We supply marking-out tools to machine shops and training workshops. We want to add a spring divider: a two-pointed hand tool that scribes arcs on metal and steps off equal lengths.

1. Volume is 10,000 a year.
2. The points must close until they meet, within 0.2 mm of each other, and open to at least 125 mm.
3. Users set it against a rule with finger and thumb, to 0.1 mm. The fingers should move at least 10 mm for each 1 mm at the points.
4. The tool is twirled from the top between finger and thumb. It must keep its setting under a downward press of 30 N.
5. A sideways knock of 50 N on top of the grip, from any direction and at any opening, must not bend it or make it come apart.
6. Somebody will force the adjustment with the points closed. Up to 35 N of finger force there must do no damage.
7. The points must stand in a prick-punch mark about 0.5 mm across and scribe unhardened steel. They must stay fully hard through 1 mm of resharpening.
8. It should last 10,000 full openings and closings.
9. Closed, it must fit a drawer compartment of 240 x 110 x 30 mm. It may weigh 150 g at most.
10. It is used with oily hands near coolant, and stored indoors. Nothing may come off during normal adjustment.
11. The maker is a general hand-tool works with turning, milling, drilling, grinding, presswork, welding, heat treatment and surface finishing. Outside suppliers offer castings, forgings, mouldings, cold-headed parts, springs, plating and standard fasteners.

**Design reasoning**

**Ten to one between fingers and points**

The opening and the finger ratio fix the layout. I take legs 150 mm long from pivot to point, so that each leans about 24° at an opening of 125 mm. With 100 mm legs the lean would be 38°, and the points would meet the work at a poor angle.

A friction joint set directly by hand gives about 1 mm at the points for 1 mm of finger, so it fails the ratio. I use a screw and nut across the legs. An M5 x 0.8 thread with a 17 mm nut gives 53 mm of rim per turn.

The screw's height on the legs is then squeezed from both sides. At 20 mm below the pivot, one turn would move the points 7 mm at the 125 mm opening, a ratio of only 7.6. At 80 mm below, the screw would make the closed tool about 120 mm wide, too much for the drawer. I put it 39.5 mm below. One turn moves the points 3.0 mm near shut and 3.4 mm wide open, so the ratio is never below 15, and 0.1 mm is over 1.5 mm at the rim.

**A spring that also holds the hinge**

Something must push the legs open against the nut. A coil spring on the screw would have to shrink from 35 mm at the 125 mm opening to 3.5 mm when shut, because that is the gap between the posts that carry the screw. No useful coil does that. A C-shaped bow over the top does, and it can also clamp the legs to their pivot, so I need no hinge pin and the pivot has no loose play in the legs' plane.

Each leg has a part-round seat that wraps a roller's neck by about 130°. The bow presses inward in notches on the outer edges, 2.2 mm above the roller's axis when shut and 7.3 mm above it when wide open. Its force falls as the legs open, but its lever grows. I estimate 187 N shut and 68 N wide open. The thrust at the nut is then 187 x 2.2 / 39.5 = 10.4 N shut and 68 x 7.3 / 30.7 = 16 N open, with a peak of about 20 N between.

The lever is short, so pivot friction matters. The neck is 3.94 mm in diameter. At a friction of 0.15 it takes 187 x 0.15 x 1.97 = 55 N mm out of about 415. A 10 mm neck would take a third.

The bow is 1.4 mm spring steel. Its crown bends most and also has the eye for the handle, so it is 17 mm wide there: 187 N x 26 mm over a net section of 13.5 x 1.4 mm gives 1,100 MPa. A strip 9 mm wide throughout would see about 2,700 MPa at that force. Down the flanks the lever shortens, and 9 mm is enough. Forked ends straddle the legs with 0.04 mm of play, which keeps the handle in their plane to about 1°.

**Hanging a screw on thin legs**

An M5 screw cannot pass through the edge of a thin leg. Legs 8 mm thick could take it, but the pair would weigh about 180 g. I keep them 3 mm thick and 11.5 mm wide, and carry the screw in front in two swivelling posts. Legs of 4 mm would add 22 g and use up the mass limit.

The screw is fixed in the left post and slides through the right one. Its axis lies 5.2 mm in front of the leg, which leaves 0.45 mm under a 9.5 mm thrust sleeve. The sleeve holds the nut's disc off the leg: at full opening the leg's edge reaches 10.6 mm from the post's axis, and the disc starts at 15.75 mm. Without the sleeve it would start at 7.25 mm and foul.

The offset pull tilts both posts within their end play. The right post's hole is therefore 5.8 mm, so that near shut the screw does not bear on it and push the points askew. Wide open, its lean can still bring the two into contact.

The thread's lead angle is 3.3°, well below its friction angle, so the nut stays where it is left. A 9.5 mm ball on the screw's end stops it from coming off. I choose a solid nut: full travel takes 48 turns, but pinching the legs takes the load off and lets the nut spin.

If the nut is forced with 35 N at the rim, that is 0.3 N m, or about 360 N of thrust at a friction of 0.12. The post's journal sees 360 x 5.2 / 11.8 = 160 MPa. The point takes 95 N, which puts 190 MPa in the leg's taper, where it is 4.3 mm wide, and 260 MPa beside the guide key's slot. I add one case of my own, a 50 N knock on the ball: 50 x 58.5 / 6.4 = 460 MPa at the thread's root, half the yield of a class 10.9 screw.

**Making 10,000**

- **Legs:** O1 tool steel, blanked from strip. They are symmetrical about their middle plane, so one die makes both. The 2 mm notch is narrower than the strip is thick, so it is milled, like the seat. The post hole is reamed, the point hardened, then faces and point are ground. The guide key's slot is sawn last, where the steel is still soft, within 0.03 mm of the middle between the ground faces, and its mouth is bevelled.
- **Bow:** pierced and cropped flat, formed, hardened and tempered to size. The forks are ground after hardening, because their fit matters.
- **Roller, sleeve, nut and guide key:** turned from free-cutting steel, with the working faces cut in one chucking.
- **Handle and posts:** turned from S355, which is unleaded and takes riveting.
- **Screw:** cold-headed from 23MnB4 wire, thread rolled, hardened.
- **Bought:** the two ISO 7089 M3 washers under the posts' rivets.

All but the legs, posts and washers are blackened. Everything is oiled.

**Putting it together**

Rivet the handle into the bow, and a post into each leg over its washer. Lay the legs on the roller and swing them wide, which brings the notches closest together, then spring the bow on. Run the nut and then the sleeve onto the screw from its tip. Pinch the legs, pass the screw through the right post and fix it in the left one with thread locker on degreased threads. Last, put the guide key into the left leg's slot with thread locker, both degreased, and oil the right leg's slot. Close the points on it and hold them matched to 0.05 mm until it has set.

**Against the brief**

The model below doesn't yet have the changes named under 3, 4, 6 and 8. All must be in it before release.

1. Volume: the processes chosen suit 10,000 a year, but that isn't shown until the times per piece are worked out, above all for milling the legs and holding the points while the key sets.
2. Opening: met, 0 to 153 mm. Points meeting within 0.2 mm: met, by the sum below. The 0.06 mm of play between the roller's flanges lets a light push move an open point 0.6 to 0.7 mm sideways. I chose it for free rocking, and at a 45 mm opening it changes the distance by only 0.005 mm, though by more at small ones (see 3). But closed points must meet, so a round guide key, 1.2 mm thick, sits in the left leg 110 mm below the pivot and enters a slot in the right one as they shut, like the pin in tweezers. A pin in a round hole would bind along the legs, where the slot leaves room. With the points matched to 0.05 mm as the key is fixed, 0.06 mm of play at the slot and 0.12 mm the other way at the roller, where each leg can cross its own 0.06 mm, they are at most 0.05 + 0.06 + 0.18 x 40 / 110 = 0.18 mm apart. The bevels lead the key in from 1 mm to the side; whether it always finds its slot is to be tested.
3. Finger ratio: met, at least 15. Setting to 0.1 mm: missed at small openings. At 5 mm, points pushed opposite ways within the flanges' play change the distance by 1.3² / 10 = 0.17 mm, so that play must be cut.
4. Setting under 30 N: the nut holds, but by my estimate the accuracy is missed at 125 mm. At 125 mm the press adds 24 N of thrust. Shut, it takes off 4 N and leaves 6.4 N, so the nut never goes slack. The legs themselves flex, though, and I estimate that this spreads the points by about 0.13 mm at 125 mm. The screw also pulls 6.7 mm in front of the legs' middle, and their twist between pivot and posts adds about 0.04 mm. The points are set to 0.1 mm, so the legs must taper from lower down and also be wider below the posts, as even untapered ones of 11.5 mm would spread by nearly 0.09 mm by the same estimate. Above the posts they must twist less. All this is to be worked out within the 20 g still free, then tested.
5. Knock of 50 N: to be tested. The handle's tenon sees 190 MPa, about half of yield. Shut, a knock in the legs' plane adds 50 x 27.5 / 2 / 4.4 = 156 MPa at the bow's eye, which the wider crown under 8 must carry too. Wide open, with one leg held, I estimate that 15 N lifts a fork against its notch's roof, which should hold beyond 80 N.
6. Forced adjustment: missed until the guide post is changed, then to be tested. The post's journal stays at about half of yield, and the leg at about two thirds, beside the key's slot. The post's 3.1 mm tail is still to be worked out. But the sleeve meets the round post only along two lines 1 mm long. At 360 N their contact pressure is about 1,170 MPa, over three times the yield of S355, so the post will be marked and needs a flat there. The fine tips take the 95 N and may be marked too, so their pressure must also be worked out.
7. Mark and scribing: the 0.1 mm tip enters the mark; scribing is to be tested. Resharpening: met, as O1 steel 3 mm thick hardens right through.
8. Life: missed until the bow is changed. The bow's eye yields slightly at its corners on the first spread, and I estimate 6,000 to 78,000 full strokes, so the low end falls short. The crown must be wider at the eye to lower the stress; the width has to be worked out together with the bow's force, which rises with it, and then tested.
9. Size: met, about 207 x 92 x 24 mm closed. Mass: met, about 130 g, but to be weighed again with the changes under 4 and 8, which may use most of the 20 g left.
10. Nothing comes off: met, as the ball stops the nut and thread locker holds the screw and the guide key. Oily hands: met at the nut, whose knurled rim needs only 35 x 20 / 360 = 2 N; the handle's grip is to be tested. Rust: to be tested, as the bright legs and posts have only oil.
11. Shop: met, all processes are within the works or its suppliers.

design.py (build123d, millimetres) builds the pieces and their assembly, and ends with product, the parts list, where each made piece names the folder of its shop programs. Its other words: bodies: what moves as one, the first standing still; joins: how the copies of a body hold; joints: a tree, each at 0 in the pose drawn; holds_by: the pair that keeps a setting, or hand, or load; stops: copies that meet at the end of a range; loops: pins that close a linkage; springs: their two ends; order: each copy with the way it comes from, and how far; show: about six seconds of the product at work; stands: false if it is held, hung or bolted down; set: formed after fitting; limbs: a latch, tab or flap that bends as part of its piece; yearly: how many are made in a year; spec: the ratings, loads, sizes and flows of such a product.

FILE: design.py
"""Spring bow divider, 150 mm, with flat legs and a solid knurled nut."""

from math import asin, atan2, cos, degrees, pi, radians, sin, sqrt, tan

from build123d import *


PLAY = 0.06  # of the running fits
EDGE = 0.3  # broken edges

# Leg: x runs outward from the pivot, y up the leg
LEG_LENGTH, LEG_WIDTH = 150, 11.5
LEG_T = 3
LEG_INNER = 1
LEG_OUTER = LEG_INNER + LEG_WIDTH
LEG_SPREAD = 8.2  # each leg from the upright, as it is set
TAPER_START, TAPER_BLEND_R = 71, 60
POINT_LENGTH, POINT_WIDTH, POINT_LAND = 4, 2.6, 0.1
POINT_START = POINT_LENGTH - LEG_LENGTH
HORN_ANGLE = 35
HORN_HEIGHT = LEG_WIDTH / tan(radians(HORN_ANGLE))
CORNER_R = 0.5
CHEEK_INNER, CHEEK_REACH = 0.2, 5  # under the flanges the leg reaches in, so that its seat wraps the roller by 130 degrees
NOTCH_X, NOTCH_Y, NOTCH_R = 10.5, 2.3, 1  # a half-round socket, whose roof hooks over the bow's fork at every opening
MOUTH_Y, MOUTH_DEPTH = 2.9, 2.3  # a vee of 90 degrees, which leaves the strip room to rock
POST_X, POST_DROP = LEG_INNER + LEG_WIDTH / 2, 39.5
POST_HOLE, HOLE_CHAMFER = 5, 0.2  # hole and notch are chamfered to clear the roots of journal and fork

# Guide key: fixed in the left leg's slot, it enters the right one's as the points close
KEY_DROP, KEY_D, KEY_T = 110, 5.5, 1.2
KEY_BEVEL = 0.5  # on its rim and on the slot's mouth, to lead it in
KEY_SEAT, SAW_D, VEE_LENGTH = 3, 16, 6  # the long sawn slot leaves the legs free lengthwise

# Roller
FLANGE_D, FLANGE_R = 14.5, 0.8
FLANGE_T = 2.5
SEAT_D = 4  # slim, so that friction takes little of the bow's short lever
ROLLER_GAP = LEG_T + PLAY

# Bow: radii to the middle of the strip, angles of one half
BOW_T = 1.4
CROWN_WIDTH, BOW_WIDTH = 17, 9  # widest where it bends most and the eye weakens it
NARROWS_FROM, NARROWS_TO = 2, 19  # along the strip from the eye
CROWN_R, CROWN_ANGLE = 22, 20
FLANK_R = 14
PRONG_LENGTH = 2.5
FORK_WIDTH = LEG_T + 0.04  # ground to the leg, which keeps the handle in the legs' plane
FORK_R, PRONG_R = 0.2, 1
EYE_LENGTH, EYE_WIDTH, EYE_R = 4.5, 3.5, 1  # takes the flats of the handle's tenon
BOW_FREE = 8  # crown and flanks are each formed so many degrees further than they sit

# Handle
HANDLE_D, HANDLE_LENGTH, HANDLE_CONE = 7.5, 27.5, 1.5
GRIP_END = HANDLE_LENGTH - HANDLE_CONE
NECK_D, NECK_LENGTH = 5, 1
TENON_D, TENON_FLATS = EYE_LENGTH - 0.15, EYE_WIDTH - 0.15  # before riveting
HANDLE_RIVET_D, HANDLE_RIVET_H = 6, 0.7

# Posts
POST_D = 9.5
POST_H, SCREW_RISE = 10.5, 5.2  # above the leg's face
GUIDE_HOLE = 5.8  # ISO 273 coarse clearance for M5: the thrust tilts both posts, and the screw must not push the points askew
JOURNAL_LENGTH = LEG_T + 0.1  # the riveted washer leaves the post free to swivel
TAIL_D, RIVET_D, RIVET_H = 3.1, 5, 1
WASHER_BORE, WASHER_D, WASHER_T = 3.2, 7, 0.5  # ISO 7089 size 3
RIVET_SEAT = -JOURNAL_LENGTH - WASHER_T

# Screw
THREAD_D, PITCH = 5, 0.8  # ISO metric coarse M5
CLEARANCE_D = 5.1  # in the sleeve and the nut's recess
SCREW_LENGTH, BALL_D = 80, 9.5  # from the tip to the ball's centre
THREAD_LENGTH = 75  # the rolled thread ends a pitch short of the ball
TIP_CHAMFER, SCREW_PAST_POST = 0.5, 3.8

# Sleeve
SLEEVE_D, SLEEVE_LENGTH, COLLAR_START = 9.5, 8.5, 5.3
NOSE_D, NOSE_ROOT_D, NOSE_LENGTH = 7.8, 9, 4.7

# Nut
HUB_D, HUB_LENGTH = 8.5, 2.5
NUT_D, NUT_T, NUT_CROWN = 17, 4.5, 0.5
NUT_LENGTH = HUB_LENGTH + NUT_T + NUT_CROWN
RIM_START, RIM_END = HUB_LENGTH + EDGE, HUB_LENGTH + NUT_T - EDGE
RECESS_DEPTH = 2  # passes over the thread's run-out, so that the nut stops on the ball

# Diamond knurl of handle and nut
KNURL_PITCH, KNURL_ROW = 1.4, 1.1
KNURL_DEPTH, KNURL_FLANK, KNURL_FILL = 0.2, 35, 0.9  # low, flat-topped teeth
HANDLE_ROOT, NUT_ROOT = HANDLE_D / 2 - KNURL_DEPTH, NUT_D / 2 - KNURL_DEPTH

UP = (Align.CENTER, Align.CENTER, Align.MIN)
DOWN = (Align.CENTER, Align.CENTER, Align.MAX)


def on_leg(x, y, spread=LEG_SPREAD):
    """Where a point of the right leg lies, from the pivot."""
    return Vector(x, 0, y).rotate(Axis.Y, -spread)


# The bow's flanks pass through the notches, and the roots of its forks bear in them
NOTCH = on_leg(NOTCH_X, NOTCH_Y)
FLANK_X = (CROWN_R - FLANK_R) * sin(radians(CROWN_ANGLE))
FLANK_DROP = BOW_T / 2 + CROWN_R - (CROWN_R - FLANK_R) * cos(radians(CROWN_ANGLE))
NOTCH_ANGLE = 180 - degrees(asin((NOTCH.X - FLANK_X) / FLANK_R))
FORK_ANGLE = NOTCH_ANGLE + degrees(sqrt(NOTCH_R**2 - (BOW_T / 2) ** 2) / FLANK_R)
FLANK_ANGLE = FORK_ANGLE - CROWN_ANGLE
BOW_RISE = NOTCH.Z - FLANK_R * cos(radians(NOTCH_ANGLE)) + FLANK_DROP


def leg_head():
    """The corners of the leg from its knee, over the horn, to below the roller, each with its radius."""
    corners = [(LEG_OUTER, HORN_HEIGHT), (LEG_INNER + CHEEK_REACH * tan(radians(HORN_ANGLE)), CHEEK_REACH),
               (CHEEK_INNER, 0), (CHEEK_INNER, -CHEEK_REACH / 2), (LEG_INNER, -CHEEK_REACH)]
    return {(LEG_OUTER, -TAPER_START): TAPER_BLEND_R, **dict.fromkeys(corners, CORNER_R)}


def knurl(root, start, end):
    """Diamonds on a cylinder of radius root, each row half a pitch round from the last."""
    count, rows = round(2 * pi * root / KNURL_PITCH), round((end - start) / KNURL_ROW)
    step, sunk = (end - start) / rows, KNURL_DEPTH / 3
    across, along = KNURL_FILL * KNURL_PITCH / 2, KNURL_FILL * step
    with BuildPart() as diamond:
        with BuildSketch(Plane.YZ.offset(root - sunk)):
            Polygon((across, 0), (0, along), (-across, 0), (0, -along))
        extrude(amount=sunk + KNURL_DEPTH, taper=KNURL_FLANK)
    return [Pos(0, 0, start + row * step) * place * diamond.part
            for row in range(1, rows) for place in PolarLocations(0, count, 180 * (row + 0.5) / count)]


def make_leg():
    """Both legs are alike; the left one is turned over."""
    with BuildPart() as leg:
        with BuildSketch() as outline:
            Polygon((LEG_INNER, -LEG_LENGTH), (LEG_INNER + POINT_LAND, -LEG_LENGTH), (LEG_INNER + POINT_WIDTH, POINT_START),
                    *leg_head(), align=None)
            for corner, radius in leg_head().items():
                fillet(outline.vertices().sort_by_distance(corner)[0], radius)
            Circle(SEAT_D / 2, mode=Mode.SUBTRACT)
        extrude(amount=LEG_T / 2, both=True)
        with BuildSketch():
            SlotCenterPoint((LEG_OUTER, NOTCH_Y), (NOTCH_X, NOTCH_Y), 2 * NOTCH_R)
        extrude(amount=LEG_T, both=True, mode=Mode.SUBTRACT)
        chamfer(leg.edges(Select.LAST).filter_by(Plane.XY).filter_by(lambda edge: edge.center().X < LEG_OUTER - EDGE), HOLE_CHAMFER)
        with BuildSketch(), Locations((LEG_OUTER, MOUTH_Y)):
            RegularPolygon(MOUTH_DEPTH, 4)
        extrude(amount=LEG_T, both=True, mode=Mode.SUBTRACT)
        with BuildSketch(Plane.YZ):  # the point is bevelled from both faces
            Polygon((-LEG_LENGTH, POINT_LAND / 2), (POINT_START, LEG_T / 2), (-LEG_LENGTH, LEG_T / 2), align=None)
            mirror(about=Plane.XZ)
        extrude(amount=LEG_OUTER, mode=Mode.SUBTRACT)
        with Locations((POST_X, -POST_DROP)):
            Hole(POST_HOLE / 2)
        chamfer(leg.edges(Select.LAST).filter_by(GeomType.CIRCLE), HOLE_CHAMFER)
        with Locations((LEG_INNER + KEY_SEAT - SAW_D / 2, -KEY_DROP)):
            Cylinder(SAW_D / 2, KEY_T + PLAY, mode=Mode.SUBTRACT)
        with BuildSketch(Plane.XZ.offset(KEY_DROP)), Locations((LEG_INNER, 0)):
            RegularPolygon((KEY_T + PLAY) / 2 + KEY_BEVEL, 4)
        extrude(amount=VEE_LENGTH / 2, both=True, mode=Mode.SUBTRACT)
    return leg.part


def make_guide_key():
    """A disc with a bevelled rim, which keeps the closed points in line."""
    with BuildPart() as key:
        Cylinder(KEY_D / 2, KEY_T)
        chamfer(key.edges().filter_by(GeomType.CIRCLE), KEY_BEVEL)
    return key.part


def make_roller():
    """A spool: the legs rock on its neck, between its flanges."""
    with BuildPart() as roller:
        Cylinder(FLANGE_D / 2, ROLLER_GAP + 2 * FLANGE_T)
        fillet(roller.edges().filter_by(GeomType.CIRCLE), FLANGE_R)
        with BuildSketch():
            Circle(FLANGE_D / 2)
            Circle((SEAT_D - PLAY) / 2, mode=Mode.SUBTRACT)
        extrude(amount=ROLLER_GAP / 2, both=True, mode=Mode.SUBTRACT)
    return roller.part


def make_bow_spring():
    """As it sits, with its origin on top of the crown. Open, it is spread 2.7 and presses with 68 N; shut, 7.9 and 187 N (1130 MPa)."""
    with BuildPart() as bow:
        with BuildLine(Plane.XZ) as middle:
            crown = JernArc((0, -BOW_T / 2), (1, 0), CROWN_R, -CROWN_ANGLE)
            flank = JernArc(crown @ 1, crown % 1, FLANK_R, -FLANK_ANGLE)
            prong = Line(flank @ 1, flank @ 1 + (flank % 1) * PRONG_LENGTH)
        with BuildSketch(Plane.YZ):
            Rectangle(CROWN_WIDTH, BOW_T, align=(Align.CENTER, Align.MAX))
        sweep(path=middle.line)
        wide, narrow = crown @ (NARROWS_FROM / crown.length), flank @ ((NARROWS_TO - crown.length) / flank.length)
        chord = narrow - wide
        with BuildSketch(Plane(wide, x_dir=chord, z_dir=chord.cross(Vector(0, 1, 0)))):
            Polygon((0, CROWN_WIDTH / 2), (chord.length, BOW_WIDTH / 2), (2 * CROWN_R, BOW_WIDTH / 2),
                    (2 * CROWN_R, CROWN_WIDTH / 2), align=None)
            mirror(about=Plane.XZ)
        extrude(amount=2 * CROWN_R, both=True, mode=Mode.SUBTRACT)
        fillet(bow.faces().sort_by_distance(prong @ 1)[0].edges().sort_by(SortBy.LENGTH)[:2], PRONG_R)
        with BuildSketch(Plane(prong @ 1, x_dir=prong % 1, z_dir=(prong % 1).cross(Vector(0, 1, 0)))):
            RectangleRounded(2 * PRONG_LENGTH, FORK_WIDTH, FORK_R)
        extrude(amount=BOW_T, both=True, mode=Mode.SUBTRACT)
        mirror(about=Plane.YZ)
        with BuildSketch():
            RectangleRounded(EYE_LENGTH, EYE_WIDTH, EYE_R)
        extrude(amount=-2 * BOW_T, mode=Mode.SUBTRACT)
    return bow.part


def make_handle():
    """Riveting swells its tenon tight in the bow's eye and spreads it under the crown; two flats carry the twirl."""
    with BuildPart() as handle:
        with Locations((0, 0, -BOW_T)):
            Cylinder(HANDLE_RIVET_D / 2, HANDLE_RIVET_H, align=DOWN)
        with Locations((0, 0, -BOW_T / 2 - CROWN_R)):
            Cylinder(CROWN_R - BOW_T / 2, BOW_WIDTH, rotation=(90, 0, 0), mode=Mode.INTERSECT)
        with BuildSketch():
            Circle(EYE_LENGTH / 2)
            Rectangle(NECK_D, EYE_WIDTH, mode=Mode.INTERSECT)
        extrude(amount=-BOW_T - HANDLE_RIVET_H)
        with BuildSketch(Plane.XZ):
            Polygon((0, 0), (NECK_D / 2, 0), (NECK_D / 2, NECK_LENGTH), (HANDLE_ROOT, NECK_LENGTH),
                    (HANDLE_ROOT, GRIP_END), (0, HANDLE_LENGTH), align=None)
        revolve()
        add(knurl(HANDLE_ROOT, NECK_LENGTH, GRIP_END))
    return handle.part


def post(cross_hole):
    """A shouldered rivet with a tall, cross-drilled head; its origin lies on the leg's face."""
    with BuildPart() as stud:
        Cylinder(POST_D / 2, POST_H, align=UP)
        chamfer(stud.edges().sort_by(Axis.Z)[-1], EDGE)
        Cylinder((POST_HOLE - PLAY) / 2, JOURNAL_LENGTH, align=DOWN)
        Cylinder(TAIL_D / 2, -RIVET_SEAT, align=DOWN)
        with Locations((0, 0, RIVET_SEAT)):
            Cylinder(RIVET_D / 2, RIVET_H, align=DOWN)
        fillet(stud.edges().sort_by(Axis.Z)[0], RIVET_H - EDGE)
        with Locations(Pos(0, 0, SCREW_RISE) * Rot(0, 90, 0)):
            Hole(cross_hole / 2)
    return stud.part


def make_anchor_post():
    """Tapped M5 for the screw."""
    return post(THREAD_D)


def make_guide_post():
    """The screw slides through it."""
    return post(GUIDE_HOLE)


def make_washer():
    with BuildPart() as washer:
        Cylinder(WASHER_D / 2, WASHER_T, align=UP)
        Hole(WASHER_BORE / 2)
    return washer.part


def make_screw():
    """Its ball keeps the nut on."""
    with BuildPart() as screw:
        Cylinder(THREAD_D / 2, SCREW_LENGTH, align=UP)
        chamfer(screw.edges().sort_by(Axis.Z)[0], TIP_CHAMFER)
        with Locations((0, 0, SCREW_LENGTH)):
            Sphere(BALL_D / 2)
    return screw.part


def make_sleeve():
    """Its nose bears on the guide post, and the nut turns on its collar."""
    with BuildPart() as sleeve:
        with BuildSketch(Plane.XZ):
            Polygon((0, 0), (NOSE_D / 2, 0), (NOSE_ROOT_D / 2, NOSE_LENGTH), (SLEEVE_D / 2, COLLAR_START),
                    (SLEEVE_D / 2, SLEEVE_LENGTH), (0, SLEEVE_LENGTH), align=None)
        revolve()
        chamfer(sleeve.edges().sort_by(Axis.Z)[-1], EDGE)
        Hole(CLEARANCE_D / 2)
    return sleeve.part


def make_nut():
    """A knurled disc on a hub, tapped M5."""
    with BuildPart() as nut:
        with BuildSketch(Plane.XZ):
            Polygon((0, 0), (HUB_D / 2, 0), (HUB_D / 2, HUB_LENGTH), (NUT_ROOT - EDGE, HUB_LENGTH),
                    (NUT_ROOT, RIM_START), (NUT_ROOT, RIM_END), (NUT_ROOT - EDGE, RIM_END + EDGE),
                    (HUB_D / 2, NUT_LENGTH), (0, NUT_LENGTH), align=None)
        revolve()
        chamfer(nut.edges().sort_by(Axis.Z)[0], EDGE)
        with Locations((0, 0, NUT_LENGTH)):
            CounterBoreHole(THREAD_D / 2, CLEARANCE_D / 2, RECESS_DEPTH)
        add(knurl(NUT_ROOT, RIM_START, RIM_END))
    return nut.part


# Places: the divider is held upright on its points
PIVOT = Vector(0, 0, -on_leg(LEG_INNER, -LEG_LENGTH).Z)
LEFT_NOTCH, RIGHT_NOTCH = PIVOT + (-NOTCH.X, 0, NOTCH.Z), PIVOT + NOTCH
POST = on_leg(POST_X, -POST_DROP)
GUIDE = PIVOT + POST + (0, -LEG_T / 2, 0)
ANCHOR = GUIDE - (2 * POST.X, 0, 0)
SCREW_TIP = ANCHOR + (-SCREW_PAST_POST, -SCREW_RISE, 0)
SLEEVE_NOSE = GUIDE + (POST_D / 2, -SCREW_RISE, 0)
NUT_FACE = SLEEVE_NOSE + (SLEEVE_LENGTH, 0, 0)

if __name__ == "__main__":
    leg, washer = make_leg(), make_washer()
    facing, along_screw = Rot(90, 0, 0), Rot(0, 90, 0)
    spread = Rot(0, -LEG_SPREAD, 0) * facing
    behind = facing * Pos(0, 0, RIVET_SEAT)
    crown = Pos(PIVOT) * Pos(0, 0, BOW_RISE)
    assembly = Compound(children=[
        Pos(PIVOT) * facing * make_roller(),  # Roller-1
        Pos(PIVOT) * Rot(0, 0, 180) * spread * leg,  # Leg-1
        Pos(PIVOT) * spread * leg,  # Leg-2
        Pos(PIVOT) * Rot(0, 0, 180) * spread * Pos(LEG_INNER + KEY_SEAT - KEY_D / 2, -KEY_DROP, 0) * make_guide_key(),  # Guide key-1
        crown * make_bow_spring(),  # Bow spring-1
        crown * make_handle(),  # Handle-1
        Pos(ANCHOR) * facing * make_anchor_post(),  # Anchor post-1
        Pos(GUIDE) * facing * make_guide_post(),  # Guide post-1
        Pos(ANCHOR) * behind * washer,  # Washer-1
        Pos(GUIDE) * behind * washer,  # Washer-2
        Pos(SCREW_TIP) * along_screw * make_screw(),  # Screw-1
        Pos(SLEEVE_NOSE) * along_screw * make_sleeve(),  # Sleeve-1
        Pos(NUT_FACE) * along_screw * make_nut(),  # Nut-1
    ])

# Travel: from the points touching to the nut on the ball, with the points 153 apart
SHUT = -degrees(atan2(LEG_INNER, LEG_LENGTH))
TRAVEL_IN = 2 * (POST.X - on_leg(POST_X, -POST_DROP, SHUT).X)
TRAVEL_OUT = SCREW_TIP.X + SCREW_LENGTH - sqrt(BALL_D**2 - CLEARANCE_D**2) / 2 - NUT_FACE.X - NUT_LENGTH
OPEN = degrees(asin((POST.X + TRAVEL_OUT / 2) / POST.length) - atan2(POST_X, POST_DROP))
SWING = [SHUT - LEG_SPREAD, OPEN - LEG_SPREAD]
TURNS = [-TRAVEL_IN / PITCH * 360, TRAVEL_OUT / PITCH * 360]

# The bow's halves bend as their forks follow the notches; each is taken to turn about a root beside the handle
ROOT = Vector(HANDLE_D / 2, 0, BOW_RISE - BOW_T / 2 - CROWN_R + sqrt(CROWN_R**2 - (HANDLE_D / 2) ** 2))
LEAN, *END_LEANS = (degrees(asin((on_leg(NOTCH_X, NOTCH_Y, angle) - ROOT).X / (NOTCH - ROOT).length)) for angle in (LEG_SPREAD, SHUT, OPEN))
FLEX = [LEAN - end for end in END_LEANS]
ROCK = [swing + flex for swing, flex in zip(SWING, FLEX)]

FREE_CUTTING, RIVET_STEEL = "free-cutting steel 11SMnPb30", "structural steel S355"
BLACK, BRIGHT = "blackened steel", "brushed steel"
M5 = {"d": THREAD_D, "pitch": PITCH}

product = {
    "name": "Spring bow divider",
    "yearly": 10000,
    "pieces": {
        "Leg": {"folder": "leg", "material": "tool steel O1", "finish": BRIGHT},
        "Guide key": {"folder": "guide_key", "material": FREE_CUTTING, "finish": BLACK},
        "Roller": {"folder": "roller", "material": FREE_CUTTING, "finish": BLACK},
        "Bow spring": {"folder": "bow_spring", "material": "spring steel", "finish": BLACK},
        "Handle": {"folder": "handle", "material": RIVET_STEEL, "finish": BLACK, "set": True},
        "Anchor post": {"folder": "anchor_post", "material": RIVET_STEEL, "finish": BRIGHT, "set": True,
                        "threads": [{"male": False, **M5, "from": [-POST_D / 2, 0, SCREW_RISE], "to": [POST_D / 2, 0, SCREW_RISE]}]},
        "Guide post": {"folder": "guide_post", "material": RIVET_STEEL, "finish": BRIGHT, "set": True},
        "Washer": {"bought": "ISO7089 M3"},
        "Screw": {"folder": "screw", "material": "bolt steel 23MnB4", "finish": BLACK,
                  "threads": [{"male": True, **M5, "from": [0, 0, 0], "to": [0, 0, THREAD_LENGTH]}]},
        "Sleeve": {"folder": "sleeve", "material": FREE_CUTTING, "finish": BLACK},
        "Nut": {"folder": "nut", "material": FREE_CUTTING, "finish": BLACK,
                "threads": [{"male": False, **M5, "from": [0, 0, 0], "to": [0, 0, NUT_LENGTH - RECESS_DEPTH]}]},
    },
    "bodies": {
        "crown": ["Bow spring-1", "Handle-1"],
        "left leg": ["Leg-1", "Guide key-1"],
        "right leg": ["Leg-2"],
        "roller": ["Roller-1"],
        "screw": ["Anchor post-1", "Washer-1", "Screw-1"],
        "nut": ["Nut-1"],
        "guide": ["Guide post-1", "Washer-2", "Sleeve-1"],  # the sleeve is loose on the screw and only bears on the post
    },
    "limbs": [{"name": name, "of": "Bow spring-1", "at": PIVOT + (side * ROOT.X, 0, ROOT.Z), "axis": [0, side, 0], "range": FLEX,
               "box": [[x0, -CROWN_WIDTH, -BOW_RISE], [x1, CROWN_WIDTH, 0]]}
              for name, side, x0, x1 in (("left half", -1, -CROWN_R, -ROOT.X), ("right half", 1, ROOT.X, CROWN_R))],
    "joins": [
        ["Handle-1", "Bow spring-1", "stake"],
        ["Anchor post-1", "Washer-1", "stake"],
        ["Guide post-1", "Washer-2", "stake"],
        ["Screw-1", "Anchor post-1", "glue"],  # high-strength thread locker on degreased threads
        ["Guide key-1", "Leg-1", "glue"],  # the same, set with the points held matched
    ],

    "joints": [
        # Each leg rocks on a fork of the bow, whose own force keeps it in the notch
        {"name": "left", "type": "hinge", "on": "left half", "moves": "left leg", "at": LEFT_NOTCH, "axis": [0, 1, 0], "range": ROCK},
        {"name": "right", "type": "hinge", "on": "right half", "moves": "right leg", "at": RIGHT_NOTCH, "axis": [0, -1, 0], "range": ROCK},
        {"name": "pivot", "type": "hinge", "on": "left leg", "moves": "roller", "at": PIVOT, "axis": [0, -1, 0]},
        {"name": "swivel", "type": "hinge", "on": "left leg", "moves": "screw", "at": ANCHOR, "axis": [0, -1, 0], "range": SWING},
        {"name": "nut", "type": "screw", "on": "screw", "moves": "nut", "at": NUT_FACE, "axis": [1, 0, 0], "pitch": PITCH,
         "range": TURNS, "holds_by": ["Nut-1", "Sleeve-1"]},
        # Only the bow keeps the sleeve on the nut's face: pinching the legs slides the guide post away along the screw
        {"name": "thrust", "type": "hinge", "on": "nut", "moves": "guide", "at": NUT_FACE, "axis": [1, 0, 0]},
    ],
    "loops": [
        {"between": ["roller", "right leg"], "at": PIVOT, "axis": [0, 1, 0]},  # the bow clamps the roller between the two seats
        {"between": ["guide", "right leg"], "at": GUIDE, "axis": [0, 1, 0]},
    ],
    "stops": [
        {"joint": "nut", "at": TURNS[0], "between": ["Leg-1", "Leg-2"]},
        {"joint": "nut", "at": TURNS[1], "between": ["Nut-1", "Screw-1"]},
    ],
    "springs": [{"copy": "Bow spring-1", "from": ["left half", LEFT_NOTCH], "to": ["right half", RIGHT_NOTCH]}],
    "order": [
        {"group": "bow", "steps": [
            {"put": ["Bow spring-1"]},
            {"put": ["Handle-1"], "from": [0, 0, 1], "travel": 15}]},
        {"group": "left", "steps": [
            {"put": ["Leg-1"]},
            {"put": ["Anchor post-1"], "from": [0, -1, 0], "travel": 15},
            {"put": ["Washer-1"], "from": [0, 1, 0], "travel": 10}]},
        {"group": "right", "steps": [
            {"put": ["Leg-2"]},
            {"put": ["Guide post-1"], "from": [0, -1, 0], "travel": 15},
            {"put": ["Washer-2"], "from": [0, 1, 0], "travel": 10}]},
        {"group": "screw", "steps": [
            {"put": ["Screw-1"]},
            {"put": ["Nut-1"], "from": [-1, 0, 0], "travel": 55},  # screwed on
            {"put": ["Sleeve-1"], "from": [-1, 0, 0], "travel": 50}]},
        {"put": ["Roller-1"]},
        {"put": ["@left"], "from": [-1, 0, 0], "travel": 20},
        {"put": ["@right"], "from": [1, 0, 0], "travel": 20},
        {"put": ["@bow"], "from": [0, 0, 1], "travel": 30},  # sprung on with the legs swung wide, so that the horns lie close
        {"put": ["@screw"], "from": [1, 0, 0], "travel": 45},  # with the legs pinched; screwed into the anchor post
        {"put": ["Guide key-1"], "from": [cos(radians(LEG_SPREAD)), 0, -sin(radians(LEG_SPREAD))], "travel": 15},  # then the points are closed on it
    ],
    "show": [
        {"move": {"nut": TURNS[0], "left half": FLEX[0]}, "seconds": 1},
        {"move": {"nut": 0, "left half": 0}, "seconds": 1},
        {"move": {"nut": TURNS[1], "left half": FLEX[1]}, "seconds": 2},
        {"move": {"nut": 0, "left half": 0}, "seconds": 2},
    ],
    "stands": False,

    "spec": {
        "size": [None, None, 207],
        "grams": 130,
        "work": [{"drive": "nut", "by": "finger", "out": "swivel", "travel": 30}],  # as far as each leg swings, for an opening of 150
        "loads": [
            {"on": "Handle-1", "newtons": 30, "way": [0, 0, -1]},  # scribing
            {"on": "Handle-1", "newtons": 50, "way": [0, 1, 0]},  # a knock across the legs' plane
            {"on": "Handle-1", "newtons": 50, "way": [1, 0, 0]},  # and one in it
            {"joint": "nut", "newton_metres": 0.3},  # tightened hard with the fingers
        ],
    },
}
